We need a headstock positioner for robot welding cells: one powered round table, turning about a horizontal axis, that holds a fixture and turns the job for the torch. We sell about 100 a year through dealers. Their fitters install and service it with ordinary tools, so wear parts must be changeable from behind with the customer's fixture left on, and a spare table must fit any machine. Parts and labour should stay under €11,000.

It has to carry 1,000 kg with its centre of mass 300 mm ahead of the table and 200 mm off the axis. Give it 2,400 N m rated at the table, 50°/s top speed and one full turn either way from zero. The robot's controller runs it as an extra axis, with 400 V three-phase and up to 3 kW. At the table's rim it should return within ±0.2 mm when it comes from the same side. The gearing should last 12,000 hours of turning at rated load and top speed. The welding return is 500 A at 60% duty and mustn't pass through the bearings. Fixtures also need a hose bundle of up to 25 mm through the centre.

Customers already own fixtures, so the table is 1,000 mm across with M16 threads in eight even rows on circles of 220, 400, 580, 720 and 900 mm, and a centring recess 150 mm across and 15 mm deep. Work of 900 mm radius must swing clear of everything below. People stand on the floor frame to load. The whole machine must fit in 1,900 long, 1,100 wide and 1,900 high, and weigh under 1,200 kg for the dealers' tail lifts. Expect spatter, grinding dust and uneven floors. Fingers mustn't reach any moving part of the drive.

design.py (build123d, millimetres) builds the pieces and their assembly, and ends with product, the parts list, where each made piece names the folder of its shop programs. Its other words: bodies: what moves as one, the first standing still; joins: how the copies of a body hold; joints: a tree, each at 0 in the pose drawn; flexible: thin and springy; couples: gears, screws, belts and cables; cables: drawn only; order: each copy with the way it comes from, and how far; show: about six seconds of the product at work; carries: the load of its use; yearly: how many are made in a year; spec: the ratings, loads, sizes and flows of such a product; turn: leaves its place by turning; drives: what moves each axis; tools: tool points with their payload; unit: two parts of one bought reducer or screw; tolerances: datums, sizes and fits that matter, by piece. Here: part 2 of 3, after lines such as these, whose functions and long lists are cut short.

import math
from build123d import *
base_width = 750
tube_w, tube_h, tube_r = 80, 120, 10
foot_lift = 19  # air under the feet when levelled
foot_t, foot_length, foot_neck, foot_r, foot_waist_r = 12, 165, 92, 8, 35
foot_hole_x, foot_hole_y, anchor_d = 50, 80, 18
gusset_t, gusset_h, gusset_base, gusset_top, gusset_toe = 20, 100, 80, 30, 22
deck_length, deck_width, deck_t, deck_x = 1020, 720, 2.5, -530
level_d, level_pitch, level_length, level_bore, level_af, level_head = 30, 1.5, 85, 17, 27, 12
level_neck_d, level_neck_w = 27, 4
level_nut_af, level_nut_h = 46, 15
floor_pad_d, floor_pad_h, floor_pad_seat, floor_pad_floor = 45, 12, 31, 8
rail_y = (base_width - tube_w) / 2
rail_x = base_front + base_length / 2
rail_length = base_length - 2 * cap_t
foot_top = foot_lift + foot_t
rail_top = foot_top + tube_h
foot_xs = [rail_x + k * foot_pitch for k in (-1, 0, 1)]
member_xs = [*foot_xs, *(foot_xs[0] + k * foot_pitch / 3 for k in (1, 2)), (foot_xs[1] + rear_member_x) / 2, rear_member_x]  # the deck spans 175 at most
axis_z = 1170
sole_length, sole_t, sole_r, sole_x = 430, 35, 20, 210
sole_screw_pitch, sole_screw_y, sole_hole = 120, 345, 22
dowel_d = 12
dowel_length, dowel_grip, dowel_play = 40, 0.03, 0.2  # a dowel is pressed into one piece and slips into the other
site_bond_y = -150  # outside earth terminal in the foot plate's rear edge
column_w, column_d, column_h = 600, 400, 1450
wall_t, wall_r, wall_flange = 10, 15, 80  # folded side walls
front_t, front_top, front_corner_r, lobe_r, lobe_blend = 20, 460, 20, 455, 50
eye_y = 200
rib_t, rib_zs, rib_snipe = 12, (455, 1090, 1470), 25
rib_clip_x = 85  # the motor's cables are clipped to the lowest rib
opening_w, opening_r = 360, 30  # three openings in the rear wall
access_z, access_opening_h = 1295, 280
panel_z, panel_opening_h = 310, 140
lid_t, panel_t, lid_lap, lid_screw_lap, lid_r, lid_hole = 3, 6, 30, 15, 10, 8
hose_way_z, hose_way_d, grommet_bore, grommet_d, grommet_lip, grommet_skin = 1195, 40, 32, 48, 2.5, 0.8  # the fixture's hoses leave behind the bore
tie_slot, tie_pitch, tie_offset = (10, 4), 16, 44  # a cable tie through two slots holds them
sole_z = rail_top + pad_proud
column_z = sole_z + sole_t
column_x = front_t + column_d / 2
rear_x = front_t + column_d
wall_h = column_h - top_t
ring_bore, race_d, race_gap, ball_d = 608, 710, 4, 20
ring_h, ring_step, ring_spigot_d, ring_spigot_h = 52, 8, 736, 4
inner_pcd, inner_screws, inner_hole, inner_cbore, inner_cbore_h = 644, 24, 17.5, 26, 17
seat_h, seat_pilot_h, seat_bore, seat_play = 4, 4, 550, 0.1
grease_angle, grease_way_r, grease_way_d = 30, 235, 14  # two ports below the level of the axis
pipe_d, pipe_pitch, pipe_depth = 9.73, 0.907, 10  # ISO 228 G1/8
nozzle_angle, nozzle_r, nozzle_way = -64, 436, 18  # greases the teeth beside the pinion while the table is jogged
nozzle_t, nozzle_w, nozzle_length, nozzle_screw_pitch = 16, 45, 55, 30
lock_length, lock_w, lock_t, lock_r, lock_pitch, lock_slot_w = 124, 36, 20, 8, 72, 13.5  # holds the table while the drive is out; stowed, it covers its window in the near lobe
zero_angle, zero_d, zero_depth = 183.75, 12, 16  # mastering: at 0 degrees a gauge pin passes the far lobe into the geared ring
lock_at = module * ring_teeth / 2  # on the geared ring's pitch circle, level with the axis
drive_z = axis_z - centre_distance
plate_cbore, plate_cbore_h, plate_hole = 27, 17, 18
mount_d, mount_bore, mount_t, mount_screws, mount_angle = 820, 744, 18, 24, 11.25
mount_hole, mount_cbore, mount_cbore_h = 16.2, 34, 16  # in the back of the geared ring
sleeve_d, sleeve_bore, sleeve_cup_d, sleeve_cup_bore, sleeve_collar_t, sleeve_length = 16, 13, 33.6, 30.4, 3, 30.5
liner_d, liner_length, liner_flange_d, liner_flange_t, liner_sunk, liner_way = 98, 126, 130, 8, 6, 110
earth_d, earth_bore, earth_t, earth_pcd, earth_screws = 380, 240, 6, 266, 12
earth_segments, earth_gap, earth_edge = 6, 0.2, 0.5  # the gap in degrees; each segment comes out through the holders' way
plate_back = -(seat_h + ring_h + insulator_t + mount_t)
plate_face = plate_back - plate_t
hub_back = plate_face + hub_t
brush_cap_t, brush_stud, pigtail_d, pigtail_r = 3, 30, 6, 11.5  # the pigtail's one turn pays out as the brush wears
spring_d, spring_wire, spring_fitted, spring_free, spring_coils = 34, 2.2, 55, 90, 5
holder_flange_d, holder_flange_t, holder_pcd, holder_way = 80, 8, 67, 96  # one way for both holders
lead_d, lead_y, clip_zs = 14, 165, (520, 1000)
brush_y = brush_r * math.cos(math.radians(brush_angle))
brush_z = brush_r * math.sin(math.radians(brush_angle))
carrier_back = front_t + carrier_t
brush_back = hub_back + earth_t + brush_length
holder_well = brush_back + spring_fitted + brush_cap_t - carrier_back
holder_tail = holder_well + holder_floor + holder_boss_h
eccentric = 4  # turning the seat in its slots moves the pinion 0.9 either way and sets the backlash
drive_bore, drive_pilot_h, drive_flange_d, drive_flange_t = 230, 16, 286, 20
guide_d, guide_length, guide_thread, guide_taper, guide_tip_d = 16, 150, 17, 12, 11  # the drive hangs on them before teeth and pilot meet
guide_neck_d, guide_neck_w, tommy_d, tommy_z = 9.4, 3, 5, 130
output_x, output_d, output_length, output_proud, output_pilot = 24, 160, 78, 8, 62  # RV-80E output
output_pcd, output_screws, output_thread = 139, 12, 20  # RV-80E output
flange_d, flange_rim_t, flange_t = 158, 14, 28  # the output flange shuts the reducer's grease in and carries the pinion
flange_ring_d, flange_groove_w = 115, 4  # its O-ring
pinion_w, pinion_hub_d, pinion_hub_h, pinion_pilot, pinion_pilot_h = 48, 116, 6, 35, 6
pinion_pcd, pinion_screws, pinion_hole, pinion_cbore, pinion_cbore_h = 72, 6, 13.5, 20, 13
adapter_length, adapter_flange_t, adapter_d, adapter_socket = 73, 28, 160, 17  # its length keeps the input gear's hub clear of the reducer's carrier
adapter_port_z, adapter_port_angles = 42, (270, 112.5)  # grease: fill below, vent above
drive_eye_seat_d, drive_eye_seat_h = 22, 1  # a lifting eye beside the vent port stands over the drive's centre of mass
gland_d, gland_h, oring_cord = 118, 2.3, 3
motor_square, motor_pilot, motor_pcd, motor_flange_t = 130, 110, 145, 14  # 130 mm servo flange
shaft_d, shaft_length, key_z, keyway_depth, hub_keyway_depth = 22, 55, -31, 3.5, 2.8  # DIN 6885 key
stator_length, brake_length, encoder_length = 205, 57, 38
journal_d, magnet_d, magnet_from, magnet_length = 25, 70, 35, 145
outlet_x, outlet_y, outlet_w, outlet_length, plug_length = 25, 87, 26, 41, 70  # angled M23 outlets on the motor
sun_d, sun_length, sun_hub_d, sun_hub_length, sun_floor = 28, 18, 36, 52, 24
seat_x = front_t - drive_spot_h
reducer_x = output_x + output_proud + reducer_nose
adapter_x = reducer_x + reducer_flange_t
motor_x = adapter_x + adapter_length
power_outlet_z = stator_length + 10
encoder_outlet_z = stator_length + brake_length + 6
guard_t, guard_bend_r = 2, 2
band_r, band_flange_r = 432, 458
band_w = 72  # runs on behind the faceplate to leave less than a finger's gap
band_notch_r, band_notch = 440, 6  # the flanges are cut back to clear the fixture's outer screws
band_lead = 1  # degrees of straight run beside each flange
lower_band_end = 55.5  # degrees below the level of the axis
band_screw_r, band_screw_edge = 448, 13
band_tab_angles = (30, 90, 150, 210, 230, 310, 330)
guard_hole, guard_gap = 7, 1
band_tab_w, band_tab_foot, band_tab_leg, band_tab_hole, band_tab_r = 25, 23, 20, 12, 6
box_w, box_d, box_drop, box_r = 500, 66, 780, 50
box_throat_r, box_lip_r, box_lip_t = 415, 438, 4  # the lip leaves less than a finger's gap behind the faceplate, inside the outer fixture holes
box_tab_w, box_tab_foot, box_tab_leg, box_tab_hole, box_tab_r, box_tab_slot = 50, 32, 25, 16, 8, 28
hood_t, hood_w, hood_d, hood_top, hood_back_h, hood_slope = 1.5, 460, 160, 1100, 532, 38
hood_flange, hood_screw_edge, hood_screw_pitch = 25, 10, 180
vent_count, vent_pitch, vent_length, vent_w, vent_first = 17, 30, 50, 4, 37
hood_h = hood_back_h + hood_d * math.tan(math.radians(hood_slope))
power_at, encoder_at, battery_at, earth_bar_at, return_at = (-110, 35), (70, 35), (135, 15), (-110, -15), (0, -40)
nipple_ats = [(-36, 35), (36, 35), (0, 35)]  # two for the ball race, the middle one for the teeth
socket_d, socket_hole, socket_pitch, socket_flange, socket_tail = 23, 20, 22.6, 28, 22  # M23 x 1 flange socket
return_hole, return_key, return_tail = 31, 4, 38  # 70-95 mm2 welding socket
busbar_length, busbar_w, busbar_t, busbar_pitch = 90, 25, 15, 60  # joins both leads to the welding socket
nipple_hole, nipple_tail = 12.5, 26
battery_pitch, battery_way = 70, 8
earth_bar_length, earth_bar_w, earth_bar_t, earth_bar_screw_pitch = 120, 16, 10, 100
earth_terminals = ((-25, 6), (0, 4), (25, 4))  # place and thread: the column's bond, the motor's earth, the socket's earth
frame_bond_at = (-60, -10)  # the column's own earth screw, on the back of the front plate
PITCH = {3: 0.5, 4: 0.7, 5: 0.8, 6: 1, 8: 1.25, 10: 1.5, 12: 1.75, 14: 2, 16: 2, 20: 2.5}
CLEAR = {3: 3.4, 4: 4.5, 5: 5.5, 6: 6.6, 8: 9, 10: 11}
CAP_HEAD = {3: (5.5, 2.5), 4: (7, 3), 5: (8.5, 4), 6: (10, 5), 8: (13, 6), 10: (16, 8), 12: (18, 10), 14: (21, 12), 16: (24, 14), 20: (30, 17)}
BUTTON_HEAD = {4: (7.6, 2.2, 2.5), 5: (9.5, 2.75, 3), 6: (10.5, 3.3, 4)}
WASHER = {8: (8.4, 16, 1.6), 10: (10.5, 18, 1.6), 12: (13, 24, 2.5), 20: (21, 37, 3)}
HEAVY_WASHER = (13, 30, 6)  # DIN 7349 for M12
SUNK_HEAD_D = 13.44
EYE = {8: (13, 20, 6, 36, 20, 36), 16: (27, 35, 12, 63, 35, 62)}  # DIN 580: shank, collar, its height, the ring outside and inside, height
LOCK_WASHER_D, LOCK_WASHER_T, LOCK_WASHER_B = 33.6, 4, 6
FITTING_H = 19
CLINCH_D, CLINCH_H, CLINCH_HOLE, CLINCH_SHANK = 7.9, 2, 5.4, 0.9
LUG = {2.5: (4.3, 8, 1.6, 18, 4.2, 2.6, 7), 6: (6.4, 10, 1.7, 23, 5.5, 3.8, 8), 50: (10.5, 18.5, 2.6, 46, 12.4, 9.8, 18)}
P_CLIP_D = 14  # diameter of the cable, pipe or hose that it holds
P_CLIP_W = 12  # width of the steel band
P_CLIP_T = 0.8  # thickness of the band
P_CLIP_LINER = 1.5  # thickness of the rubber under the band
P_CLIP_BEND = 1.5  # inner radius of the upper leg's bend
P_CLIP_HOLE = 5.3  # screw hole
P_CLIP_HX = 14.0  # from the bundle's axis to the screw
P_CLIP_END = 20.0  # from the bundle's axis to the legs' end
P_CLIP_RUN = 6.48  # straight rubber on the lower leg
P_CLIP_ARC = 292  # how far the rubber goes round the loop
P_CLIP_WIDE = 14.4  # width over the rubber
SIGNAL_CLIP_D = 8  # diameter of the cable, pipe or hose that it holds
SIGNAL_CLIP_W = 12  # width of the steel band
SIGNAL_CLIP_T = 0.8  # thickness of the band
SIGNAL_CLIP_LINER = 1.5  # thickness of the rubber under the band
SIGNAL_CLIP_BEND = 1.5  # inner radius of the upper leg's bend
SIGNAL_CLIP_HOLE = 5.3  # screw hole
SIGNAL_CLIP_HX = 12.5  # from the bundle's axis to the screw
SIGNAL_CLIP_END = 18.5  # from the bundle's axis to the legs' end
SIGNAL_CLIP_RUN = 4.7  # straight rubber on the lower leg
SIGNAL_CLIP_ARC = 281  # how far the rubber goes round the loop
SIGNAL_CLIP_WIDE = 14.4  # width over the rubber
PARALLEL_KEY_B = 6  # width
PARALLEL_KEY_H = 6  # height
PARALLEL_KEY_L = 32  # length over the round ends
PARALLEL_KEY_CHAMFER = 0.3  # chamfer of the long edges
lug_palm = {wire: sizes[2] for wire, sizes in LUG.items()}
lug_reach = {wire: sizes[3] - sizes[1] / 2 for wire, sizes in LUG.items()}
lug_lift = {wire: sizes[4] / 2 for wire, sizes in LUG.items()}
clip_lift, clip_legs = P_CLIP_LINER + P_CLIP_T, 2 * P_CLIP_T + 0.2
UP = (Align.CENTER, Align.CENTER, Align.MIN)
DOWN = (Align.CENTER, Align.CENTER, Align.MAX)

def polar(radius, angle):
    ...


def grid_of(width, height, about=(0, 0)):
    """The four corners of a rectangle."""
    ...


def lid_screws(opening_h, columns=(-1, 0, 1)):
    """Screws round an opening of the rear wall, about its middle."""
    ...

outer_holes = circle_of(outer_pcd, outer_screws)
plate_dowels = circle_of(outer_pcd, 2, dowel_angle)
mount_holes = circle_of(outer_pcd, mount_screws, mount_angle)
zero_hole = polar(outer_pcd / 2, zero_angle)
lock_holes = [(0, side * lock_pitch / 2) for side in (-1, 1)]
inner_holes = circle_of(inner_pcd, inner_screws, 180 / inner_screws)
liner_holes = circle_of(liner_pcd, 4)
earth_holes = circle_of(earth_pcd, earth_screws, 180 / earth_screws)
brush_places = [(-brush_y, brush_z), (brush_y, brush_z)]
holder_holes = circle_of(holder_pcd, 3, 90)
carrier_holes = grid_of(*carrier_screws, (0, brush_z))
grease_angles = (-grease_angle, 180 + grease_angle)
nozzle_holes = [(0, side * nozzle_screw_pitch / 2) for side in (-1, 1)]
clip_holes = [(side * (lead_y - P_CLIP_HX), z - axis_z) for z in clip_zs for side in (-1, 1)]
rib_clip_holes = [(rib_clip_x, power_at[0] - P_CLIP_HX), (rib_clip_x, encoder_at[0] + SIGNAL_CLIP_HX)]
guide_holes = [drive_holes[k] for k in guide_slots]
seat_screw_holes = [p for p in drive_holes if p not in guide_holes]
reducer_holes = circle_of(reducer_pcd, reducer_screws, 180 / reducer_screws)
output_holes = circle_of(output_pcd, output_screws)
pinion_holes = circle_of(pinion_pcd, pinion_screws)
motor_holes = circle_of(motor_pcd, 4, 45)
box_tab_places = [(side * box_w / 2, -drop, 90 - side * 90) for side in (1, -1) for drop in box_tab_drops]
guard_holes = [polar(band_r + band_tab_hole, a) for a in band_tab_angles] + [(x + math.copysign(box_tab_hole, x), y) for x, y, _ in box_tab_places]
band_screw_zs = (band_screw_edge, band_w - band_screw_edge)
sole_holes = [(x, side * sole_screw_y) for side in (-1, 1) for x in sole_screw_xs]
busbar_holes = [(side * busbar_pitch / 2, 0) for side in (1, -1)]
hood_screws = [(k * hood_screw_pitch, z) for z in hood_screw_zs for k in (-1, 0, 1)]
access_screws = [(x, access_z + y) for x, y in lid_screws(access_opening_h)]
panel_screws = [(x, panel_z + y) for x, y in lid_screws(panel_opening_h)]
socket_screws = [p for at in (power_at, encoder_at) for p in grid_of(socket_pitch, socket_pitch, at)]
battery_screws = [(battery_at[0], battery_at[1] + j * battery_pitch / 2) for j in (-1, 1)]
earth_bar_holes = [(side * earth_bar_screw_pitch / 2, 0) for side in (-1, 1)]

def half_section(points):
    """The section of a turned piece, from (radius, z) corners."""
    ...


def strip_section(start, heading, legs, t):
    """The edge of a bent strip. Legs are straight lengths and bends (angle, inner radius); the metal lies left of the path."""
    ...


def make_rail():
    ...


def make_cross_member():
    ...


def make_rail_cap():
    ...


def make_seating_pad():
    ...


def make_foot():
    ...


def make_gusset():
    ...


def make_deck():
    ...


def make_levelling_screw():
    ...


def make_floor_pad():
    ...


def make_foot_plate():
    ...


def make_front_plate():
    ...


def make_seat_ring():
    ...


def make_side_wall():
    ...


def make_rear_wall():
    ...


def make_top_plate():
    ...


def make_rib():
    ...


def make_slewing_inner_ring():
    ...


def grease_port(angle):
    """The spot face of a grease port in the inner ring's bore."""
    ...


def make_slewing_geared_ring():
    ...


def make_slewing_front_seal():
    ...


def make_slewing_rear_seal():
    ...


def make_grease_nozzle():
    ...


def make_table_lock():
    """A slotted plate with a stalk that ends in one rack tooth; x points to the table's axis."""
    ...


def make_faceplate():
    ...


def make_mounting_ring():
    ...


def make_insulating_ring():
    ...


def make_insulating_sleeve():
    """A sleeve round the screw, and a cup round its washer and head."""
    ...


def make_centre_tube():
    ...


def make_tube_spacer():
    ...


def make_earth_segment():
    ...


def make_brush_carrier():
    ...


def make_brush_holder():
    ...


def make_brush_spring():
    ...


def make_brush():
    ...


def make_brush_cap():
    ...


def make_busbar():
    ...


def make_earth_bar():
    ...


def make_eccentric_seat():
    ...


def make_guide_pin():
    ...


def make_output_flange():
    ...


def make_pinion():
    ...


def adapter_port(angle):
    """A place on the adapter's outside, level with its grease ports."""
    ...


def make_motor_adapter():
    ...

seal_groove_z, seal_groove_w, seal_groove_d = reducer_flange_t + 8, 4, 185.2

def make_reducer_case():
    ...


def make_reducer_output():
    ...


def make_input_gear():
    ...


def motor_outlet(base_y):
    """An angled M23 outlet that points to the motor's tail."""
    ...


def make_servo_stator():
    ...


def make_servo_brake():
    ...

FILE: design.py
def make_servo_encoder():
    with BuildPart() as encoder:
        with BuildSketch(Plane.XY.offset(stator_length + brake_length)):
            RectangleRounded(100, 100, 12)
        extrude(amount=encoder_length)
        fillet(encoder.faces().sort_by(Axis.Z)[-1].edges(), 4)
        with Locations((0, 0, stator_length + brake_length)):
            Cylinder(25, 26, align=UP, mode=Mode.SUBTRACT)
        with Locations((outlet_x, outlet_y + outlet_w / 2, encoder_outlet_z)):
            add(motor_outlet(50))
    return encoder.part


def make_servo_rotor():
    r, tail = journal_d / 2, stator_length + brake_length
    with BuildPart() as rotor:
        revolve(half_section([(0, -shaft_length), (shaft_d / 2 - 1, -shaft_length), (shaft_d / 2, 1 - shaft_length), (shaft_d / 2, -6), (r, -6), (r, tail), (5, tail), (5, tail + 20), (0, tail + 20)]), Axis.Z)
        with Locations((0, 0, magnet_from)):
            Cylinder(magnet_d / 2, magnet_length, align=UP)
        with Locations((0, 0, stator_length + brake_length / 2)):
            Cylinder(45, 8)  # brake disc
        with Locations((0, 0, tail + 20)):
            Cylinder(22, 2, align=UP)  # code disc
        with BuildSketch(Plane.XZ.offset(-shaft_d / 2)):
            with Locations((0, key_z)):
                SlotOverall(PARALLEL_KEY_L, PARALLEL_KEY_B, rotation=90)
        extrude(amount=keyway_depth, mode=Mode.SUBTRACT)
        with Locations((0, 0, -shaft_length)):
            Cylinder(6 / 2, 20, align=UP, mode=Mode.SUBTRACT)  # M6
    return rotor.part


# ---- Guards and covers

def band_strip(sweep, both_ends):
    """A band that starts with a flange on the level of the axis and runs round the geared ring."""
    lead = math.radians(band_lead)
    run = (band_r * math.sin(lead) - guard_t - guard_bend_r * (1 - math.sin(lead))) / math.cos(lead)
    flange = band_flange_r - (band_r + guard_bend_r) * math.cos(lead) - run * math.sin(lead)
    end = [flange, (band_lead - 90, guard_bend_r), run]
    roll = (sweep - band_lead * (1 + both_ends), band_r - guard_t)
    return (band_flange_r, guard_t), 180, [*end, roll, *(end[::-1] if both_ends else [])], guard_t


upper_band_strip = band_strip(180, True)
lower_band_strip = band_strip(lower_band_end, False)


def band_notches(sides, zs):
    """The corners that are cut off a band's flanges."""
    with BuildSketch(Plane.XZ) as notches:
        with Locations(*[(side * band_flange_r, z) for side in sides for z in zs]):
            Rectangle(2 * (band_flange_r - band_notch_r), 2 * band_notch)
    return notches.sketch


def make_upper_band():
    with BuildPart() as band:
        extrude(strip_section(*upper_band_strip), amount=band_w, dir=(0, 0, 1))
        with BuildSketch(Plane.XZ):
            with Locations(*[(side * band_screw_r, z) for side in (-1, 1) for z in band_screw_zs]):
                Circle(CLINCH_HOLE / 2)
        extrude(amount=-guard_t, mode=Mode.SUBTRACT)
        extrude(band_notches((-1, 1), [band_w]), amount=-guard_t, mode=Mode.SUBTRACT)
    return band.part


def make_lower_band():
    with BuildPart() as band:
        extrude(strip_section(*lower_band_strip), amount=band_w, dir=(0, 0, 1))
        with BuildSketch(Plane.XZ):
            with Locations(*[(band_screw_r, z) for z in band_screw_zs]):
                Circle(CLEAR[4] / 2)
        extrude(amount=-guard_t, mode=Mode.SUBTRACT)
        extrude(band_notches([1], (0, band_w)), amount=-guard_t, mode=Mode.SUBTRACT)
    return band.part


box_top = math.sqrt((band_r + guard_gap) ** 2 - (box_w / 2 - guard_t) ** 2)
box_side = box_drop - box_top - box_r
box_strip = ((-box_w / 2, -box_top), -90, [box_side, (90, box_r - guard_t), box_w - 2 * box_r, (90, box_r - guard_t), box_side], guard_t)


def make_guard_wall():
    with BuildPart() as wall:
        extrude(strip_section(*box_strip), amount=box_d, dir=(0, 0, 1))
    return wall.part


def guard_outline():
    with BuildSketch() as outline:
        with Locations((0, -box_drop)):
            Rectangle(box_w, box_drop - polar(band_r, lower_band_end)[1] - guard_gap, align=(Align.CENTER, Align.MIN))
        fillet(outline.vertices().group_by(Axis.Y)[0], box_r)
        Circle(box_throat_r, mode=Mode.SUBTRACT)
    return outline.sketch


def make_guard_face():
    with BuildPart() as face:
        extrude(guard_outline(), amount=guard_t)
    return face.part


def make_guard_lip():
    with BuildPart() as lip:
        with BuildSketch():
            add(guard_outline())
            Circle(box_lip_r, mode=Mode.INTERSECT)
        extrude(amount=box_lip_t)
    return lip.part


def tab_strip(foot, leg):
    knee = guard_bend_r + guard_t
    return (0, leg), -90, [leg - knee, (90, guard_bend_r), foot - knee], guard_t


def tab_blank(width, foot, leg, corner_r):
    """An angle with its leg against x = 0 and its foot on z = 0."""
    with BuildPart() as tab:
        with BuildSketch(Plane.XZ):
            add(strip_section(*tab_strip(foot, leg)))
        extrude(amount=width / 2, both=True)
        fillet(tab.edges().filter_by(Axis.Z).group_by(Axis.X)[-1], corner_r)
    return tab.part


def make_band_tab():
    with BuildPart() as tab:
        add(tab_blank(band_tab_w, band_tab_foot, band_tab_leg, band_tab_r))
        with Locations((band_tab_hole, 0)):
            Hole(guard_hole / 2)
    return tab.part


def make_guard_tab():
    with BuildPart() as tab:
        add(tab_blank(box_tab_w, box_tab_foot, box_tab_leg, box_tab_r))
        with BuildSketch():
            with Locations((box_tab_hole, 0)):
                SlotOverall(box_tab_slot, guard_hole, rotation=90)
        extrude(amount=guard_t, mode=Mode.SUBTRACT)
    return tab.part


hood_turn = 90 - hood_slope
hood_half = math.tan(math.radians(hood_turn / 2))
hood_knee = 2 * hood_t
hood_strip = ((hood_t, -hood_h - hood_flange), 90,
              [hood_flange + hood_t * (math.tan(math.radians(hood_slope)) - hood_half), (-hood_turn, hood_t),
               hood_d / math.cos(math.radians(hood_slope)) - hood_t * (3 * hood_half + 1 / math.sin(math.radians(hood_turn))), (hood_turn, hood_t),
               hood_back_h - hood_knee * (1 + hood_half), (90, hood_t), hood_d - 2 * hood_knee, (-90, hood_t), hood_flange - hood_t], hood_t)


def make_rear_cover():
    with BuildPart() as cover:
        extrude(strip_section(*hood_strip), amount=hood_w / 2 - hood_t, both=True)
        with BuildSketch(Plane.YZ):
            with Locations(*[(z - hood_top, y) for y, z in hood_screws]):
                Circle(lid_hole / 2)
        extrude(amount=hood_t, mode=Mode.SUBTRACT)
    return cover.part


def make_cover_cheek():
    with BuildPart() as cheek:
        with BuildSketch() as outline:
            Polygon((0, 0), (0, -hood_h), (hood_d, -hood_back_h), (hood_d, 0), align=None)
            fillet(outline.vertices().group_by(Axis.X)[-1], hood_knee)
            with Locations(*[(hood_d / 2, -vent_first - k * vent_pitch) for k in range(vent_count)]):
                SlotOverall(vent_length, vent_w, mode=Mode.SUBTRACT)
        extrude(amount=hood_t)
    return cheek.part


def lid_outline(opening_h):
    with BuildSketch() as outline:
        RectangleRounded(opening_w + 2 * lid_lap, opening_h + 2 * lid_screw_lap + 20, lid_r)
        with Locations(*lid_screws(opening_h)):
            Circle(lid_hole / 2, mode=Mode.SUBTRACT)
    return outline.sketch


def make_access_cover():
    with BuildPart() as cover:
        with BuildSketch():
            add(lid_outline(access_opening_h))
            with Locations((0, hose_way_z - access_z)):
                Circle(hose_way_d / 2, mode=Mode.SUBTRACT)
                with Locations((tie_offset, 0)), GridLocations(0, tie_pitch, 1, 2):
                    SlotOverall(*tie_slot, mode=Mode.SUBTRACT)
        extrude(amount=lid_t)
    return cover.part


panel_threads = {3: socket_screws, 4: battery_screws, 5: [(earth_bar_at[0] + x, earth_bar_at[1]) for x, _ in earth_bar_holes]}


def connector_outline():
    with BuildSketch() as outline:
        add(lid_outline(panel_opening_h))
        for d, places in ((socket_hole, [power_at, encoder_at]), (return_hole, [return_at]), (nipple_hole, nipple_ats), (battery_way, [battery_at])):
            with Locations(*places):
                Circle(d / 2, mode=Mode.SUBTRACT)
        with Locations((return_at[0], return_at[1] + return_hole / 2)):
            Rectangle(return_key + 0.4, 6, mode=Mode.SUBTRACT)  # keeps the socket from turning
    return outline.sketch


def make_connector_plate():
    with BuildPart() as plate:
        extrude(connector_outline(), amount=panel_t)
        for d, places in panel_threads.items():
            with Locations(*places):
                Hole(d / 2)
    return plate.part


# ---- Bought fasteners and fittings

def hexagon(across_flats):
    with BuildSketch() as outline:
        RegularPolygon(across_flats / 2, 6, major_radius=False)
    return outline.sketch


def make_cap_screw(d, length):
    head, key = CAP_HEAD[d]
    with BuildPart() as screw:
        revolve(half_section([(0, -length), (d / 2 - 0.5, -length), (d / 2, 0.5 - length), (d / 2, 0), (head / 2, 0), (head / 2, 0.9 * d), (head / 2 - 0.1 * d, d), (0, d)]), Axis.Z)
        extrude(hexagon(key).moved(Pos(Z=d)), amount=-0.55 * d, mode=Mode.SUBTRACT)
    return screw.part


def make_button_screw(d, length):
    head, high, key = BUTTON_HEAD[d]
    with BuildPart() as screw:
        with BuildSketch(Plane.XZ):
            with BuildLine():
                Polyline((0.4 * d, high), (0, high), (0, -length), (d / 2, -length), (d / 2, 0), (head / 2, 0), (head / 2, 0.15 * high))
                RadiusArc((head / 2, 0.15 * high), (0.4 * d, high), -0.6 * head)
            make_face()
        revolve(axis=Axis.Z)
        extrude(hexagon(key).moved(Pos(Z=high)), amount=-0.6 * high, mode=Mode.SUBTRACT)
    return screw.part


def make_earth_ring_screw():
    with BuildPart() as screw:
        revolve(half_section([(0, -16), (3, -16), (3, 3 - SUNK_HEAD_D / 2), (SUNK_HEAD_D / 2, 0), (0, 0)]), Axis.Z)
        extrude(hexagon(4), amount=-2.2, mode=Mode.SUBTRACT)
    return screw.part


def make_washer(bore, outside, t):
    with BuildPart() as washer:
        Cylinder(outside / 2, t, align=UP)
        Hole(bore / 2)
    return washer.part


def make_lock_washer():
    with BuildPart() as washer:
        Cylinder(LOCK_WASHER_D / 2, LOCK_WASHER_T, align=UP)
        Hole(LOCK_WASHER_D / 2 - LOCK_WASHER_B)
        with Locations(Location((LOCK_WASHER_D / 2, 0, LOCK_WASHER_T / 2), (30, 0, 0))):
            Box(LOCK_WASHER_D / 2, 0.8, 4 * LOCK_WASHER_T, mode=Mode.SUBTRACT)
    return washer.part


def make_nut(d, across_flats, h):
    with BuildPart() as nut:
        extrude(hexagon(across_flats), amount=h)
        r, edge = across_flats / 2, 0.06 * across_flats
        revolve(half_section([(d / 2, 0), (r - 0.5, 0), (1.2 * r, edge), (1.2 * r, h - edge), (r - 0.5, h), (d / 2, h)]), Axis.Z, mode=Mode.INTERSECT)
    return nut.part


def make_clinch_nut():
    with BuildPart() as nut:
        Cylinder(CLINCH_D / 2, CLINCH_H, align=UP)
        Cylinder(CLINCH_HOLE / 2, CLINCH_SHANK, align=DOWN)
        Hole(4 / 2)  # M4
    return nut.part


def make_dowel():
    with BuildPart() as dowel:
        Cylinder(dowel_d / 2, dowel_length, align=UP)
        chamfer(dowel.edges().filter_by(GeomType.CIRCLE), dowel_d / 10)
    return dowel.part


def make_o_ring(bore):
    with BuildPart() as ring:
        Torus((bore + oring_cord) / 2, oring_cord / 2)
    return ring.part


def make_lifting_eye(d):
    shank, collar, collar_h, outer, inner, high = EYE[d]
    wire, lead = (outer - inner) / 2, 0.6 * PITCH[d]
    with BuildPart() as eye:
        revolve(half_section([(0, -shank), (d / 2 - lead, -shank), (d / 2, lead - shank), (d / 2, 0), (collar / 2, 0),
                              (collar / 2, 0.45 * collar_h), (0.28 * wire, collar_h), (0, collar_h)]), Axis.Z)
        with Locations(Location((0, 0, high - outer / 2 + 0.6), (90, 0, 0))):
            Torus((outer - wire) / 2, wire / 2)
    return eye.part


def make_zero_plug():
    r = zero_d / 2 + 0.04
    with BuildPart() as plug:
        revolve(half_section([(0, -9), (r - 0.5, -9), (r, -7), (r, 0), (r + 3, 0), (r + 3, 1), (r - 1, 1), (r - 1, -8), (0, -8)]), Axis.Z)
    return plug.part


def make_hose_grommet():
    with BuildPart() as grommet:
        with Locations((0, 0, grommet_lip / 2), (0, 0, -lid_t - grommet_lip / 2)):
            Cylinder(grommet_d / 2, grommet_lip)
        fillet(grommet.edges(), 1)
        Cylinder(hose_way_d / 2, lid_t, align=DOWN)
        with Locations((0, 0, grommet_lip - grommet_skin)):
            Cylinder(grommet_bore / 2, lid_t + 2 * grommet_lip, align=DOWN, mode=Mode.SUBTRACT)
    return grommet.part


def make_grease_plug():
    with BuildPart() as plug:
        Cylinder(10 / 2, 8, align=DOWN)
        extrude(hexagon(5), amount=-4, mode=Mode.SUBTRACT)
    return plug.part


def make_grease_fitting():
    with BuildPart() as fitting:
        extrude(hexagon(13), amount=5)
        revolve(half_section([(2, -6), (pipe_d / 2, -6), (pipe_d / 2, 0), (5.9, 0), (5.9, FITTING_H - 2.5), (4, FITTING_H - 2.5), (4, FITTING_H), (3.1, FITTING_H), (3.1, 6), (2, 6)]), Axis.Z)
        Hole(2.2)
    return fitting.part


def make_grease_nipple():
    with BuildPart() as nipple:
        extrude(hexagon(14), amount=5)
        revolve(half_section([(0, -nipple_tail), (5.4, -nipple_tail), (5.4, -14), (6, -14), (6, 0), (3, 0), (3, 8), (2.4, 10), (3.25, 12.5), (2, 15), (0, 15)]), Axis.Z)
        Hole(1)
        with Locations((0, 0, -nipple_tail)):
            Cylinder(3.1, 12, align=UP, mode=Mode.SUBTRACT)
    return nipple.part


def make_lug(wire):
    hole, width, t, _, tube, bore, barrel = LUG[wire]
    end = lug_reach[wire]
    with BuildPart() as lug:
        with BuildSketch():
            Circle(width / 2)
            with Locations((width / 4, 0)):
                Rectangle(width / 2 + 0.2, width)
            Circle(hole / 2, mode=Mode.SUBTRACT)
        extrude(amount=t)
        with BuildSketch(Plane.YZ.offset(width / 2)):  # the flat palm opens into the tube
            with Locations((0, t / 2)):
                RectangleRounded(width, t, 0.2 * t)
        with BuildSketch(Plane.YZ.offset(end - barrel)):
            with Locations((0, tube / 2)):
                RectangleRounded(tube, tube, tube / 2 - 0.02)  # as good as round
        loft()
        with BuildSketch(Plane.YZ.offset(end - barrel)):
            with Locations((0, tube / 2)):
                Circle(tube / 2)
        extrude(amount=barrel)
        with BuildSketch(Plane.YZ.offset(end)):
            with Locations((0, tube / 2)):
                Circle(bore / 2)
        extrude(amount=-barrel, mode=Mode.SUBTRACT)
        with Locations((end - barrel + 1.3, 0, tube)):
            Cylinder(0.8, tube, mode=Mode.SUBTRACT)  # to see that the wire is home
    return lug.part


def make_p_clip_band():
    r, b = P_CLIP_D / 2 + P_CLIP_LINER + P_CLIP_T / 2, P_CLIP_BEND + P_CLIP_T / 2  # to the middle of the band: the loop, the upper leg's bend
    zl, zu = r + P_CLIP_T / 2, 1.5 * P_CLIP_T + 0.2
    fall = math.asin((zl - zu - b) / (r + b))
    xb = (r + b) * math.cos(fall)
    deg = math.degrees(fall)
    with BuildPart() as band:
        with BuildLine(Plane.XZ) as path:
            Line((P_CLIP_END, P_CLIP_T / 2), (0, P_CLIP_T / 2))
            CenterArc((0, zl), r, -90, -270 - deg)
            CenterArc((xb, zu + b), b, 180 - deg, 90 + deg)
            Line((xb, zu), (P_CLIP_END, zu))
        with BuildSketch(Plane(origin=(P_CLIP_END, 0, P_CLIP_T / 2), x_dir=(0, 1, 0), z_dir=(-1, 0, 0))):
            Rectangle(P_CLIP_W, P_CLIP_T)
        sweep(path=path.line)
        with Locations((P_CLIP_HX, 0)):
            Cylinder(P_CLIP_HOLE / 2, 10, mode=Mode.SUBTRACT)
        fillet(band.edges().filter_by(Axis.Z).group_by(Axis.X)[-1], 0.4 * P_CLIP_W)  # the legs' rounded ends
    return band.part


def make_p_clip_liner():
    r = P_CLIP_D / 2 + P_CLIP_LINER  # the band's inside
    zl = r + P_CLIP_T
    with BuildPart() as liner:
        with BuildSketch(Plane.YZ) as channel:  # a channel that grips the band's edges
            with Locations((0, (P_CLIP_T + P_CLIP_LINER - 0.8) / 2)):
                Rectangle(P_CLIP_WIDE, P_CLIP_T + P_CLIP_LINER + 0.8)
            with Locations((0, P_CLIP_T / 2)):
                Rectangle(P_CLIP_W + 0.1, P_CLIP_T + 0.1, mode=Mode.SUBTRACT)
            with Locations((0, -0.5)):
                Rectangle(P_CLIP_W - 4, 1.2, mode=Mode.SUBTRACT)
        extrude(amount=P_CLIP_RUN)
        revolve(channel.sketch, axis=Axis((0, 0, zl), (0, 1, 0)), revolution_arc=P_CLIP_ARC)
        split(bisect_by=Plane.XY)  # the screw presses the lips flat on the face below
    return liner.part


def make_signal_clip_band():
    r, b = SIGNAL_CLIP_D / 2 + SIGNAL_CLIP_LINER + SIGNAL_CLIP_T / 2, SIGNAL_CLIP_BEND + SIGNAL_CLIP_T / 2  # to the middle of the band: the loop, the upper leg's bend
    zl, zu = r + SIGNAL_CLIP_T / 2, 1.5 * SIGNAL_CLIP_T + 0.2
    fall = math.asin((zl - zu - b) / (r + b))
    xb = (r + b) * math.cos(fall)
    deg = math.degrees(fall)
    with BuildPart() as band:
        with BuildLine(Plane.XZ) as path:
            Line((SIGNAL_CLIP_END, SIGNAL_CLIP_T / 2), (0, SIGNAL_CLIP_T / 2))
            CenterArc((0, zl), r, -90, -270 - deg)
            CenterArc((xb, zu + b), b, 180 - deg, 90 + deg)
            Line((xb, zu), (SIGNAL_CLIP_END, zu))
        with BuildSketch(Plane(origin=(SIGNAL_CLIP_END, 0, SIGNAL_CLIP_T / 2), x_dir=(0, 1, 0), z_dir=(-1, 0, 0))):
            Rectangle(SIGNAL_CLIP_W, SIGNAL_CLIP_T)
        sweep(path=path.line)
        with Locations((SIGNAL_CLIP_HX, 0)):
            Cylinder(SIGNAL_CLIP_HOLE / 2, 10, mode=Mode.SUBTRACT)
        fillet(band.edges().filter_by(Axis.Z).group_by(Axis.X)[-1], 0.4 * SIGNAL_CLIP_W)  # the legs' rounded ends
    return band.part


def make_signal_clip_liner():
    r = SIGNAL_CLIP_D / 2 + SIGNAL_CLIP_LINER  # the band's inside
    zl = r + SIGNAL_CLIP_T
    with BuildPart() as liner:
        with BuildSketch(Plane.YZ) as channel:  # a channel that grips the band's edges
            with Locations((0, (SIGNAL_CLIP_T + SIGNAL_CLIP_LINER - 0.8) / 2)):
                Rectangle(SIGNAL_CLIP_WIDE, SIGNAL_CLIP_T + SIGNAL_CLIP_LINER + 0.8)
            with Locations((0, SIGNAL_CLIP_T / 2)):
                Rectangle(SIGNAL_CLIP_W + 0.1, SIGNAL_CLIP_T + 0.1, mode=Mode.SUBTRACT)
            with Locations((0, -0.5)):
                Rectangle(SIGNAL_CLIP_W - 4, 1.2, mode=Mode.SUBTRACT)
        extrude(amount=SIGNAL_CLIP_RUN)
        revolve(channel.sketch, axis=Axis((0, 0, zl), (0, 1, 0)), revolution_arc=SIGNAL_CLIP_ARC)
        split(bisect_by=Plane.XY)  # the screw presses the lips flat on the face below
    return liner.part


def make_parallel_key_key():
    with BuildPart() as key:
        with BuildSketch():
            SlotOverall(PARALLEL_KEY_L, PARALLEL_KEY_B)
        extrude(amount=PARALLEL_KEY_H)
        chamfer(key.faces().sort_by(Axis.Z)[0].edges() + key.faces().sort_by(Axis.Z)[-1].edges(), PARALLEL_KEY_CHAMFER)
    return key.part


def make_motor_plug():
    with BuildPart() as plug:
        revolve(half_section([(23 / 2, 0), (14, 0), (14, 22), (12.5, 22), (12.5, plug_length - 16), (11, plug_length - 14), (11, plug_length), (0, plug_length), (0, 10), (23 / 2, 10)]), Axis.Z)
    return plug.part


def make_panel_socket():
    with BuildPart() as socket:
        with BuildSketch():
            RectangleRounded(socket_flange, socket_flange, 3)
            with Locations(*grid_of(socket_pitch, socket_pitch)):
                Circle(3.2 / 2, mode=Mode.SUBTRACT)
        extrude(amount=3)
        revolve(half_section([(0, -socket_tail), (socket_hole / 2 - 0.1, -socket_tail), (socket_hole / 2 - 0.1, 0), (socket_d / 2, 0), (socket_d / 2, 24), (9, 24), (9, 10), (0, 10)]), Axis.Z)
        with Locations((0, 9, 10)):
            Box(2, 2, 14, align=UP)  # key
    return socket.part


def make_return_socket():
    with BuildPart() as socket:
        revolve(half_section([(5, -return_tail), (11, -return_tail), (11, -22), (15, -22), (15, 0), (21, 0), (21, 6), (17, 12), (6.5, 12), (6.5, -14), (0, -14), (0, -18), (5, -18)]), Axis.Z)
        with Locations((0, return_hole / 2, 0)):
            Box(return_key, 4, 2.5, align=DOWN)
    return socket.part


def make_battery_box():
    with BuildPart() as box:
        with BuildSketch():
            SlotOverall(battery_pitch + 12, 12, rotation=90)
            with GridLocations(0, battery_pitch, 1, 2):
                Circle(CLEAR[4] / 2, mode=Mode.SUBTRACT)
        extrude(amount=3)
        Box(22, 60, 22, align=UP)
        fillet(box.faces().sort_by(Axis.Z)[-1].edges(), 3)
    return box.part


# ---- Placing

def front(x, y=0, z=axis_z):
    """A piece whose z faces the workpiece, with its y upward."""
    return Location(Plane((x, y, z), x_dir=(0, -1, 0), z_dir=(-1, 0, 0)))


def rear(x, y=0, z=axis_z):
    """A piece whose z faces the rear, with its y upward."""
    return Location(Plane((x, y, z), x_dir=(0, 1, 0), z_dir=(1, 0, 0)))


def at_each(place, points, piece):
    return [place * Pos(*point) * piece for point in points]


feet = [Location((x, side * base_width / 2, 0), (0, 0, 90 - side * 90)) for side in (-1, 1) for x in foot_xs]
level_places = [place * Pos(-foot_hole_x, foot_hole_y) for place in feet]
ring_place = front(-seat_h)
mount_back = plate_back + mount_t
sleeve_place = ring_place * Pos(Z=ring_step + mount_cbore_h)
nozzle_place = front(0) * Rot(Z=nozzle_angle) * Pos(X=nozzle_r)
lock_place = rear(front_t, -lock_at)  # stowed, with its tooth to the rear
holder_end = carrier_back + holder_tail
clip_places = [rear(front_t, side * lead_y, z) * Rot(Z=90 + side * 90) for z in clip_zs for side in (-1, 1)]
rib_top = rib_zs[0] + rib_t
power_clip_place, encoder_clip_place = (Location((column_x + rib_clip_x, at[0], rib_top), (0, 0, turn)) for at, turn in ((power_at, -90), (encoder_at, 90)))
band_joints = [(-z, side * band_screw_r) for side in (-1, 1) for z in band_screw_zs]
seat_place = rear(seat_x, -eccentric, drive_z)
output_place = front(output_x, 0, drive_z) * Rot(Z=90)
pinion_place = output_place * Pos(Z=flange_t)
adapter_place = rear(adapter_x, 0, drive_z)
motor_place = rear(motor_x, 0, drive_z)
panel_face = rear_x + panel_t
panel_place = rear(panel_face, 0, panel_z)
panel_inside = front(rear_x, 0, panel_z)
earth_bar_place = panel_inside * Pos(-earth_bar_at[0], earth_bar_at[1])
terminal_places = [earth_bar_place * Pos(x, 0, earth_bar_t) * Rot(Z=90) for x, _ in earth_terminals]
bond_places = [terminal_places[0], rear(front_t, 0, panel_z) * Pos(*frame_bond_at) * Rot(Z=-90)]
site_bond_place = rear(sole_x + sole_length / 2, site_bond_y, sole_z + sole_t / 2)
return_z = panel_z + return_at[1]
busbar_face = panel_face - return_tail - busbar_t
busbar_place = front(busbar_face, 0, return_z)

if __name__ == "__main__":
    rail, member, cap, pad, foot, gusset = make_rail(), make_cross_member(), make_rail_cap(), make_seating_pad(), make_foot(), make_gusset()
    level_screw, level_nut, floor_pad = make_levelling_screw(), make_nut(level_d, level_nut_af, level_nut_h), make_floor_pad()
    side_wall, rib, eye, dowel = make_side_wall(), make_rib(), make_lifting_eye(16), make_dowel()
    holder, spring, brush, brush_cap = make_brush_holder(), make_brush_spring(), make_brush(), make_brush_cap()
    lug, lug_washer, brush_nut, earth_lug, earth_screw = make_lug(50), make_washer(*WASHER[10]), make_nut(10, 16, 8.4), make_lug(6), make_button_screw(6, 10)

    core_lug, core_screw = make_lug(2.5), make_button_screw(4, 8)
    sleeve, mount_washer, mount_screw = make_insulating_sleeve(), make_washer(*HEAVY_WASHER), make_cap_screw(12, 55)
    clip, liner, clip_screw = make_p_clip_band(), make_p_clip_liner(), make_cap_screw(5, 12)
    holder_screw, band_screw, grease_plug, fitting = make_cap_screw(5, 20), make_button_screw(4, 6), make_grease_plug(), make_grease_fitting()
    lower_band, band_tab, guard_tab, cheek = make_lower_band(), make_band_tab(), make_guard_tab(), make_cover_cheek()
    plug, socket, earth_segment = make_motor_plug(), make_panel_socket(), make_earth_segment()
    washers_z = column_z + WASHER[20][2]

    assembly = Compound(children=[
        *[Pos(rail_x, side * rail_y, foot_top + tube_h / 2) * rail for side in (-1, 1)],  # Rail
        *[Location((x, 0, foot_top + tube_h / 2), (0, 0, 90)) * member for x in member_xs],  # Cross member
        *[end(rail_x + way * rail_length / 2, side * rail_y, foot_top + tube_h / 2) * cap for end, way in ((front, -1), (rear, 1)) for side in (-1, 1)],  # Rail cap
        *[Location((sole_x, side * rail_y, sole_z), (0, 0, 90 - side * 90)) * pad for side in (-1, 1)],  # Seating pad
        *[place * Pos(Z=foot_lift) * foot for place in feet],  # Foot
        *[place * Location(Plane.YZ.offset(-gusset_t / 2)) * Pos(Y=foot_top) * gusset for place in feet],  # Gusset
        Pos(deck_x, 0, rail_top) * make_deck(),  # Deck-1
        *[place * Pos(Z=floor_pad_floor) * level_screw for place in level_places],  # Levelling screw
        *[place * Pos(Z=foot_top) * Rot(Z=15) * level_nut for place in level_places],  # Lock nut
        *[place * floor_pad for place in level_places],  # Floor pad
        Pos(sole_x, 0, sole_z) * make_foot_plate(),  # Foot plate-1
        front(0) * make_front_plate(),  # Front plate-1
        front(0) * make_seat_ring(),  # Seat ring-1
        *[Location((column_x, side * column_w / 2, column_z), (0, 0, 90 + side * 90)) * side_wall for side in (-1, 1)],  # Side wall
        rear(rear_x - wall_t, 0, column_z) * make_rear_wall(),  # Rear wall-1
        Pos(column_x, 0, column_z + wall_h) * make_top_plate(),  # Top plate-1
        *[Pos(column_x, 0, z) * rib for z in rib_zs],  # Rib
        *[Pos(column_x, side * eye_y, column_z + column_h) * eye for side in (-1, 1)],  # Lifting eye
        *[Pos(sole_x, side * sole_screw_y, sole_z - dowel_length / 2) * dowel for side in (-1, 1)],  # Column dowel
        *at_each(Pos(sole_x, 0, column_z), sole_holes, make_washer(*WASHER[20])),  # Column washer
        *at_each(Pos(sole_x, 0, washers_z), sole_holes, make_lock_washer()),  # Column lock washer
        *at_each(Pos(sole_x, 0, washers_z + LOCK_WASHER_T), sole_holes, make_cap_screw(20, 70)),  # Column screw
        site_bond_place * make_washer(*WASHER[8]),  # Earth terminal washer-1
        site_bond_place * Pos(Z=WASHER[8][2]) * make_cap_screw(8, 16),  # Earth terminal screw-1
        rear(front_t, -zero_hole[0], axis_z + zero_hole[1]) * make_zero_plug(),  # Zero plug-1
        lock_place * make_table_lock(),  # Table lock-1
        *at_each(lock_place * Pos(Z=lock_t), lock_holes, make_washer(*WASHER[12])),  # Table lock washer
        *at_each(lock_place * Pos(Z=lock_t + WASHER[12][2]), lock_holes, make_cap_screw(12, 40)),  # Table lock screw
        ring_place * make_slewing_inner_ring(),  # Slewing inner ring-1
        ring_place * make_slewing_geared_ring(),  # Slewing geared ring-1
        ring_place * make_slewing_front_seal(),  # Slewing front seal-1
        ring_place * make_slewing_rear_seal(),  # Slewing rear seal-1
        *at_each(ring_place * Pos(Z=ring_h - ring_step - inner_cbore_h), inner_holes, make_cap_screw(16, 50)),  # Ring screw
        *[ring_place * grease_port(a) * fitting for a in grease_angles],  # Grease fitting
        nozzle_place * Rot(X=180) * fitting,  # Grease fitting-3
        nozzle_place * make_grease_nozzle(),  # Grease nozzle-1
        *at_each(nozzle_place * Pos(Z=nozzle_length), nozzle_holes, make_cap_screw(6, 65)),  # Nozzle screw
        ring_place * Pos(Z=ring_h) * make_insulating_ring(),  # Insulating ring-1
        front(mount_back) * make_mounting_ring(),  # Mounting ring-1
        *at_each(sleeve_place, mount_holes, Rot(X=180) * sleeve),  # Insulating sleeve
        *at_each(sleeve_place * Pos(Z=-sleeve_collar_t), mount_holes, Rot(X=180) * mount_washer),  # Mounting washer
        *at_each(sleeve_place * Pos(Z=-sleeve_collar_t - HEAVY_WASHER[2]), mount_holes, Rot(X=180) * mount_screw),  # Mounting screw
        *at_each(front(mount_back), plate_dowels, dowel),  # Faceplate dowel
        front(plate_face) * make_faceplate(),  # Faceplate-1
        *at_each(front(plate_face + plate_cbore_h), outer_holes, make_cap_screw(16, 25)),  # Faceplate screw
        rear(hub_back - liner_sunk) * make_centre_tube(),  # Centre tube-1
        *at_each(rear(hub_back - liner_sunk), liner_holes, make_tube_spacer()),  # Tube spacer
        *at_each(rear(hub_back - liner_sunk + liner_flange_t), liner_holes, make_cap_screw(6, 16)),  # Tube screw
        *[rear(hub_back) * Rot(Z=k * 360 / earth_segments) * earth_segment for k in range(earth_segments)],  # Earth segment
        *at_each(rear(hub_back + earth_t), earth_holes, make_earth_ring_screw()),  # Earth ring screw
        front(carrier_back, 0, axis_z + brush_z) * make_brush_carrier(),  # Brush carrier-1
        *at_each(rear(carrier_back), carrier_holes, make_washer(*WASHER[8])),  # Carrier washer
        *at_each(rear(carrier_back + WASHER[8][2]), carrier_holes, make_cap_screw(8, 25)),  # Carrier screw
        *at_each(front(carrier_back), brush_places, holder),  # Brush holder
        *[rear(carrier_back + holder_flange_t) * Pos(*p) * Pos(*q) * holder_screw for p in brush_places for q in holder_holes],  # Holder screw
        *at_each(front(carrier_back + holder_well), brush_places, brush_cap),  # Brush cap
        *at_each(front(brush_back + spring_fitted), brush_places, spring),  # Brush spring
        *at_each(front(brush_back), brush_places, brush),  # Brush
        *[rear(holder_end, -x, axis_z + y) * Rot(Z=-90) * lug for x, y in brush_places],  # Lead lug
        *[busbar_place * Pos(*p) * Rot(Z=180 * k) * lug for k, p in enumerate(busbar_holes)],  # Lead lug
        *[rear(holder_end + lug_palm[50], -x, axis_z + y) * lug_washer for x, y in brush_places],  # Lug washer
        *at_each(busbar_place * Pos(Z=lug_palm[50]), busbar_holes, lug_washer),  # Lug washer
        busbar_place * lug_washer,  # Lug washer-5
        *[rear(holder_end + lug_palm[50] + WASHER[10][2], -x, axis_z + y) * brush_nut for x, y in brush_places],  # Brush nut
        *at_each(busbar_place * Pos(Z=lug_palm[50] + WASHER[10][2]), busbar_holes, make_cap_screw(10, 20)),  # Lug screw
        busbar_place * Pos(Z=-busbar_t) * make_busbar(),  # Busbar-1
        busbar_place * Pos(Z=WASHER[10][2]) * make_cap_screw(10, 30),  # Busbar screw-1
        *[place * clip for place in (*clip_places, power_clip_place)],  # Lead clip
        *[place * liner for place in (*clip_places, power_clip_place)],  # Clip liner
        encoder_clip_place * make_signal_clip_band(),  # Encoder clip-1
        encoder_clip_place * make_signal_clip_liner(),  # Encoder clip liner-1
        *at_each(rear(front_t + clip_legs), clip_holes, clip_screw),  # Clip screw
        *at_each(Pos(column_x, 0, rib_top + clip_legs), rib_clip_holes, clip_screw),  # Clip screw
        seat_place * make_eccentric_seat(),  # Eccentric seat-1
        *at_each(seat_place * Pos(Z=drive_flange_t), seat_screw_holes, make_washer(*WASHER[12])),  # Seat washer
        *at_each(seat_place * Pos(Z=drive_flange_t + WASHER[12][2]), seat_screw_holes, make_cap_screw(12, 40)),  # Seat screw
        *at_each(seat_place, guide_holes, make_guide_pin()),  # Guide pin
        rear(reducer_x, 0, drive_z) * make_reducer_case(),  # Reducer case-1
        output_place * make_reducer_output(),  # Reducer output-1
        rear(reducer_x + seal_groove_z, 0, drive_z) * make_o_ring(185),  # Reducer O-ring-1
        adapter_place * make_motor_adapter(),  # Motor adapter-1
        *at_each(adapter_place * Pos(Z=adapter_flange_t), reducer_holes, make_cap_screw(8, 70)),  # Reducer screw
        *[adapter_place * adapter_port(angle) * Pos(Z=-0.5) * grease_plug for angle in adapter_port_angles],  # Grease plug
        adapter_place * adapter_port(90) * Pos(Z=-drive_eye_seat_h) * make_lifting_eye(8),  # Drive eye-1
        output_place * make_output_flange(),  # Output flange-1
        output_place * Pos(Z=gland_h / 2) * make_o_ring(flange_ring_d),  # Output O-ring-1
        *at_each(output_place * Pos(Z=flange_rim_t), output_holes, make_cap_screw(8, 30)),  # Flange screw
        pinion_place * make_pinion(),  # Pinion-1
        *at_each(pinion_place * Pos(Z=pinion_hub_h + pinion_w - pinion_cbore_h), pinion_holes, make_cap_screw(12, 55)),  # Pinion screw
        motor_place * make_servo_stator(),  # Servo stator-1
        motor_place * make_servo_brake(),  # Servo brake-1
        motor_place * make_servo_encoder(),  # Servo encoder-1
        motor_place * make_servo_rotor(),  # Servo rotor-1
        motor_place * Location(Plane((0, shaft_d / 2 - keyway_depth, key_z), x_dir=(0, 0, 1), z_dir=(0, 1, 0))) * make_parallel_key_key(),  # Key-1
        motor_place * Pos(Z=-shaft_length - sun_floor) * make_input_gear(),  # Input gear-1
        front(motor_x - shaft_length - sun_floor, 0, drive_z) * make_cap_screw(6, 40),  # Draw bolt-1
        motor_place * Pos(Z=-gland_h / 2) * make_o_ring(motor_pilot),  # Motor O-ring-1
        *at_each(motor_place * Pos(Z=motor_flange_t), motor_holes, make_cap_screw(8, 30)),  # Motor screw
        motor_place * Pos(-outlet_x, outlet_y, power_outlet_z + outlet_length - 10) * plug,  # Power plug-1
        motor_place * Pos(outlet_x, outlet_y, encoder_outlet_z + outlet_length - 10) * plug,  # Encoder plug-1
        front(0) * make_upper_band(),  # Upper band-1
        front(-band_w) * Rot(X=180) * lower_band,  # Lower band-1
        front(0) * Rot(Z=180) * lower_band,  # Lower band-2
        front(0) * make_guard_wall(),  # Guard wall-1
        front(-box_d) * make_guard_face(),  # Guard face-1
        front(-box_d - guard_t) * make_guard_lip(),  # Guard lip-1
        *[front(0) * Rot(Z=a) * Pos(X=band_r) * band_tab for a in band_tab_angles],  # Band tab
        *[front(0) * Pos(x, y) * Rot(Z=a) * guard_tab for x, y, a in box_tab_places],  # Guard tab
        *at_each(front(-guard_t), guard_holes, make_button_screw(5, 10)),  # Guard screw
        *at_each(Pos(Z=axis_z + guard_t), band_joints, make_clinch_nut()),  # Band nut
        *[Location((x, y, axis_z - guard_t), (180, 0, 0)) * band_screw for x, y in band_joints],  # Band screw
        Location((rear_x, 0, hood_top), (90, 0, 0)) * make_rear_cover(),  # Rear cover-1
        *[Location((rear_x, y, hood_top), (90, 0, 0)) * cheek for y in (hood_t - hood_w / 2, hood_w / 2)],  # Cover cheek
        *at_each(rear(rear_x + hood_t, 0, 0), hood_screws, make_button_screw(6, 12)),  # Cover screw
        rear(rear_x, 0, access_z) * make_access_cover(),  # Access cover-1
        rear(rear_x + lid_t, 0, hose_way_z) * make_hose_grommet(),  # Hose grommet-1
        rear(rear_x, 0, panel_z) * make_connector_plate(),  # Connector plate-1
        *at_each(rear(rear_x + lid_t, 0, 0), access_screws, make_button_screw(6, 12)),  # Cover screw
        *at_each(rear(panel_face, 0, 0), panel_screws, make_button_screw(6, 16)),  # Panel screw
        panel_place * Pos(*power_at) * socket,  # Power socket-1
        panel_place * Pos(*encoder_at) * socket,  # Encoder socket-1
        *at_each(panel_place * Pos(Z=3), socket_screws, make_cap_screw(3, 8)),  # Socket screw
        panel_place * Pos(*return_at) * make_return_socket(),  # Return socket-1
        front(rear_x, 0, return_z) * make_nut(30, 36, 8),  # Return socket nut-1
        *at_each(panel_place, nipple_ats, make_grease_nipple()),  # Grease nipple
        *at_each(panel_inside, [(-x, y) for x, y in nipple_ats], make_nut(12, 17, 5)),  # Nipple nut
        panel_place * Pos(*battery_at) * make_battery_box(),  # Battery box-1
        *at_each(panel_place * Pos(Z=3), battery_screws, make_cap_screw(4, 8)),  # Battery screw
        earth_bar_place * make_earth_bar(),  # Earth bar-1
        *at_each(earth_bar_place * Pos(Z=earth_bar_t), earth_bar_holes, make_cap_screw(5, 16)),  # Earth bar screw
        *[place * earth_lug for place in bond_places],  # Earth lug
        *[place * Pos(Z=lug_palm[6]) * earth_screw for place in bond_places],  # Earth screw
        *[place * core_lug for place in terminal_places[1:]],  # Earth core lug
        *[place * Pos(Z=lug_palm[2.5]) * core_screw for place in terminal_places[1:]],  # Earth core screw
    ])


def copies(name, *numbers):
    """Copies 1 to n of a piece, or those from one number to another."""
    first, last = (1, *numbers)[-2:]
    return [f"{name}-{k}" for k in range(first, last + 1)]


def made(name, material, finish, **more):
    return {name: {"folder": name.lower().replace(" ", "_"), "material": material, "finish": finish, **more}}


def thread(male, d, pitch, start, end):
    return {"male": male, "d": d, "pitch": pitch, "from": list(start), "to": list(end)}


def step(names, way=None, travel=0):
    names = [names] if isinstance(names, str) else names
    return {"put": names, "from": way, "travel": travel} if way else {"put": names}


def cable(d, finish, *points):
    return {"d": d, "finish": finish, "through": [["frame", list(at), list(way)] for at, way in points]}


AHEAD, BEHIND, NEAR, FAR, ABOVE, BELOW = [-1, 0, 0], [1, 0, 0], [0, -1, 0], [0, 1, 0], [0, 0, 1], [0, 0, -1]
S235, S355, DC01, C45, LAMINATE = "mild steel S235", "structural steel S355", "steel DC01", "steel C45", "phenolic laminate"
GREY, ORANGE, BROWN = "#dcdcdc paint", "#f0502a paint", "#8a5a2b plastic"
SLEWING = "slewing ring bearing size 710, four-point ball, external teeth m6 z140, preloaded, sealed, drilled to order"
REDUCER = "cycloidal reducer RV-80E-57, 57:1, 784 N m rated at 15 rpm, 1960 N m peak, 70 rpm top, with input gear"
SERVO = "AC servo motor 130 flange, 400 V 3 kW, 2000 rpm rated, 3000 rpm top, 14.3 N m, with shaft seal, PTC thermal protector, 24 V 16 N m brake and multi-turn absolute encoder"
P_CLIP = "P-clip 14 mm, band 12 wide, rubber-lined steel, M5"
SIGNAL_CLIP = "P-clip 8 mm, band 12 wide, rubber-lined steel, M5"
BRUSH = "copper-graphite earth brush 45 x 70, 300 A, with pigtail and contact cap on an M10 stud"

power_end = motor_x + power_outlet_z + outlet_length - 10 + plug_length
encoder_end = motor_x + encoder_outlet_z + outlet_length - 10 + plug_length
socket_end = panel_face - socket_tail
lead_x = front_t + clip_lift + lead_d / 2


def motor_cable(d, finish, start_x, side, at):
    """From a plug on the motor, round a service loop in the rear cover, through a clip on the rib, and in a second loop to its socket."""
    y, z, clip_x, clip_z = at[0], panel_z + at[1], column_x + rib_clip_x, rib_top + clip_lift + d / 2
    return cable(d, finish, ((start_x, side * outlet_x, drive_z + outlet_y), BEHIND), ((568, (side * outlet_x + y) / 2, drive_z + 25), [0, side, -2]), ((530, y, 580), [-2, 0, -3]), ((450, y, 530), [-3, 0, -1]),
                 ((clip_x + 15, y, clip_z), AHEAD), ((clip_x - 15, y, clip_z), AHEAD), ((clip_x - 70, y, clip_z - 55), BELOW), ((clip_x - 70, y, z + 55), BELOW),
                 ((clip_x - 15, y, z), BEHIND), ((socket_end, y, z), BEHIND))


def pigtail(at):
    """One turn inside the spring, from the brush to its cap."""
    turn = [(brush_back + spring_fitted * k / 4, *polar(pigtail_r, 90 * k)) for k in range(5)]
    return cable(pigtail_d, "copper", *[((x, u - at[0], axis_z + at[1] + v), (spring_fitted / math.tau, -v, u)) for x, u, v in turn])


def return_lead(side):
    """From a brush holder, down the back of the front plate, to the busbar."""
    x, y = busbar_face - lug_lift[50], side * lead_y
    return cable(lead_d, "black rubber", ((holder_end + lug_lift[50], side * brush_y, axis_z + brush_z - lug_reach[50]), BELOW), ((lead_x + 8, y, rib_zs[1] + 20), BELOW),
                 ((lead_x, y, clip_zs[1] + 15), BELOW), ((lead_x, y, clip_zs[1] - 15), BELOW), ((lead_x, y, clip_zs[0]), BELOW), ((lead_x, y, return_z + 90), BELOW), ((lead_x + 90, y, return_z), BEHIND),
                 ((x - 85, y, return_z), BEHIND), ((x, y - side * 85, return_z), [0, -side, 0]), ((x, side * (busbar_pitch / 2 + lug_reach[50]), return_z), [0, -side, 0]))


def grease_line(way, nipple, sag, *start):
    """Through the front plate, down the column, and slack to a nipple on the connector plate."""
    y, high, z = -way[0], axis_z + way[1], panel_z + nipple[1]
    return cable(6, "white plastic", *start, ((front_t, y, high), BEHIND), ((55, y, high - 40), BELOW), ((55, y, z + 15), BELOW), ((70 + sag, y, z - sag), BEHIND),
                 ((200, 2 * nipple[0], z - sag), [1, -y / 400, 0]), ((320, nipple[0], z), BEHIND), ((panel_face - nipple_tail, nipple[0], z), BEHIND))


def race_line(angle, nipple):
    """The grease line from a port of the inner ring."""
    (u, v), way, inward = polar(ring_bore / 2 + 1 - FITTING_H, angle), polar(grease_way_r, angle), polar(-1, angle)
    return grease_line(way, nipple, 45, ((-seat_h - ring_h / 2, -u, axis_z + v), [0, -inward[0], inward[1]]), ((0, -way[0], axis_z + way[1]), BEHIND))


def earth_wire(terminal, wire, *points):
    """From its own terminal of the earth bar; green and yellow, drawn yellow"""
    x, y, z = rear_x - earth_bar_t - lug_lift[wire], earth_bar_at[0] - earth_terminals[terminal][0], panel_z + earth_bar_at[1] + lug_reach[wire]
    return cable(4, "yellow plastic", ((x, y, z), ABOVE), ((x - 15, y, z + 15), AHEAD), *points)


product = {
    "name": "Headstock welding positioner, 1000 kg",
    "yearly": 100,
    "pieces": {
        **made("Rail", S355, GREY), **made("Cross member", S355, GREY), **made("Rail cap", S235, GREY), **made("Seating pad", S235, GREY),
        **made("Foot", S355, GREY, threads=[thread(False, level_d, level_pitch, (-foot_hole_x, foot_hole_y, 0), (-foot_hole_x, foot_hole_y, foot_t))]),  # eight pitches and a lock nut bear 100 kN
        **made("Gusset", S235, GREY), **made("Deck", S355, GREY),
        **made("Levelling screw", C45, "zinc steel", threads=[thread(True, level_d, level_pitch, (0, 0, 0), (0, 0, level_length - level_head - level_neck_w))]),
        **made("Floor pad", S235, "zinc steel"),
        **made("Foot plate", S235, GREY), **made("Front plate", S235, GREY), **made("Seat ring", S235, GREY), **made("Side wall", S235, GREY),
        **made("Rear wall", S235, GREY), **made("Top plate", S235, GREY), **made("Rib", S235, GREY),
        **made("Faceplate", S355, "zinc steel"),
        **made("Insulating ring", LAMINATE, BROWN), **made("Insulating sleeve", LAMINATE, BROWN), **made("Mounting ring", S355, "zinc steel"),
        **made("Centre tube", "PA6", "black plastic"), **made("Earth segment", "copper", "copper"), **made("Busbar", "copper", "copper"),
        **made("Brush carrier", LAMINATE, BROWN), **made("Brush holder", "brass C360", "brass"), **made("Brush spring", "stainless steel 304", "stainless steel"),
        **made("Eccentric seat", C45, "blackened steel"), **made("Motor adapter", C45, "blackened steel"),
        **made("Table lock", "alloy steel 42CrMo4", "blackened steel"),
        **made("Pinion", "alloy steel 42CrMo4", "steel"), **made("Output flange", C45, "blackened steel"),
        **made("Guide pin", C45, "blackened steel", threads=[thread(True, 12, PITCH[12], (0, 0, -guide_thread), (0, 0, -guide_neck_w))]),
        **made("Grease nozzle", "brass C360", "brass", threads=[thread(False, pipe_d, pipe_pitch, (0, 0, 0), (0, 0, pipe_depth))]), **made("Earth bar", "brass C360", "brass"),
        **made("Upper band", DC01, ORANGE), **made("Lower band", DC01, ORANGE), **made("Guard wall", DC01, ORANGE), **made("Guard face", DC01, ORANGE),
        **made("Band tab", DC01, ORANGE), **made("Guard tab", DC01, ORANGE), **made("Rear cover", DC01, ORANGE), **made("Cover cheek", DC01, ORANGE),
        **made("Access cover", DC01, GREY), **made("Connector plate", S235, GREY), **made("Guard lip", S235, ORANGE),
        "Slewing inner ring": {"bought": SLEWING, "material": "steel", "finish": "steel", "grams": 35000,
                               "threads": [thread(False, pipe_d, pipe_pitch, grease_port(a).position, (grease_port(a) * Pos(Z=-pipe_depth)).position) for a in grease_angles]},
        "Slewing geared ring": {"bought": SLEWING, "material": "steel", "finish": "steel", "grams": 47000},
        "Slewing front seal": {"bought": SLEWING, "material": "rubber NBR", "finish": "black rubber", "grams": 90},
        "Slewing rear seal": {"bought": SLEWING, "material": "rubber NBR", "finish": "black rubber", "grams": 90},
        "Reducer case": {"bought": REDUCER, "material": "steel", "finish": "blackened steel", "grams": 4400},
        "Reducer output": {"bought": REDUCER, "material": "steel", "finish": "steel", "grams": 8700,
                           "threads": [thread(False, 8, PITCH[8], (x, y, 0), (x, y, -output_thread)) for x, y in output_holes]},
        "Input gear": {"bought": REDUCER, "material": "steel", "finish": "steel", "grams": 340},
        "Servo stator": {"bought": SERVO, "material": "steel", "finish": "black paint", "grams": 9800},
        "Servo brake": {"bought": SERVO, "material": "steel", "finish": "black paint", "grams": 2600,
                        "threads": [thread(True, 23, 1, (-outlet_x, outlet_y, power_outlet_z + outlet_w), (-outlet_x, outlet_y, power_outlet_z + outlet_length))]},
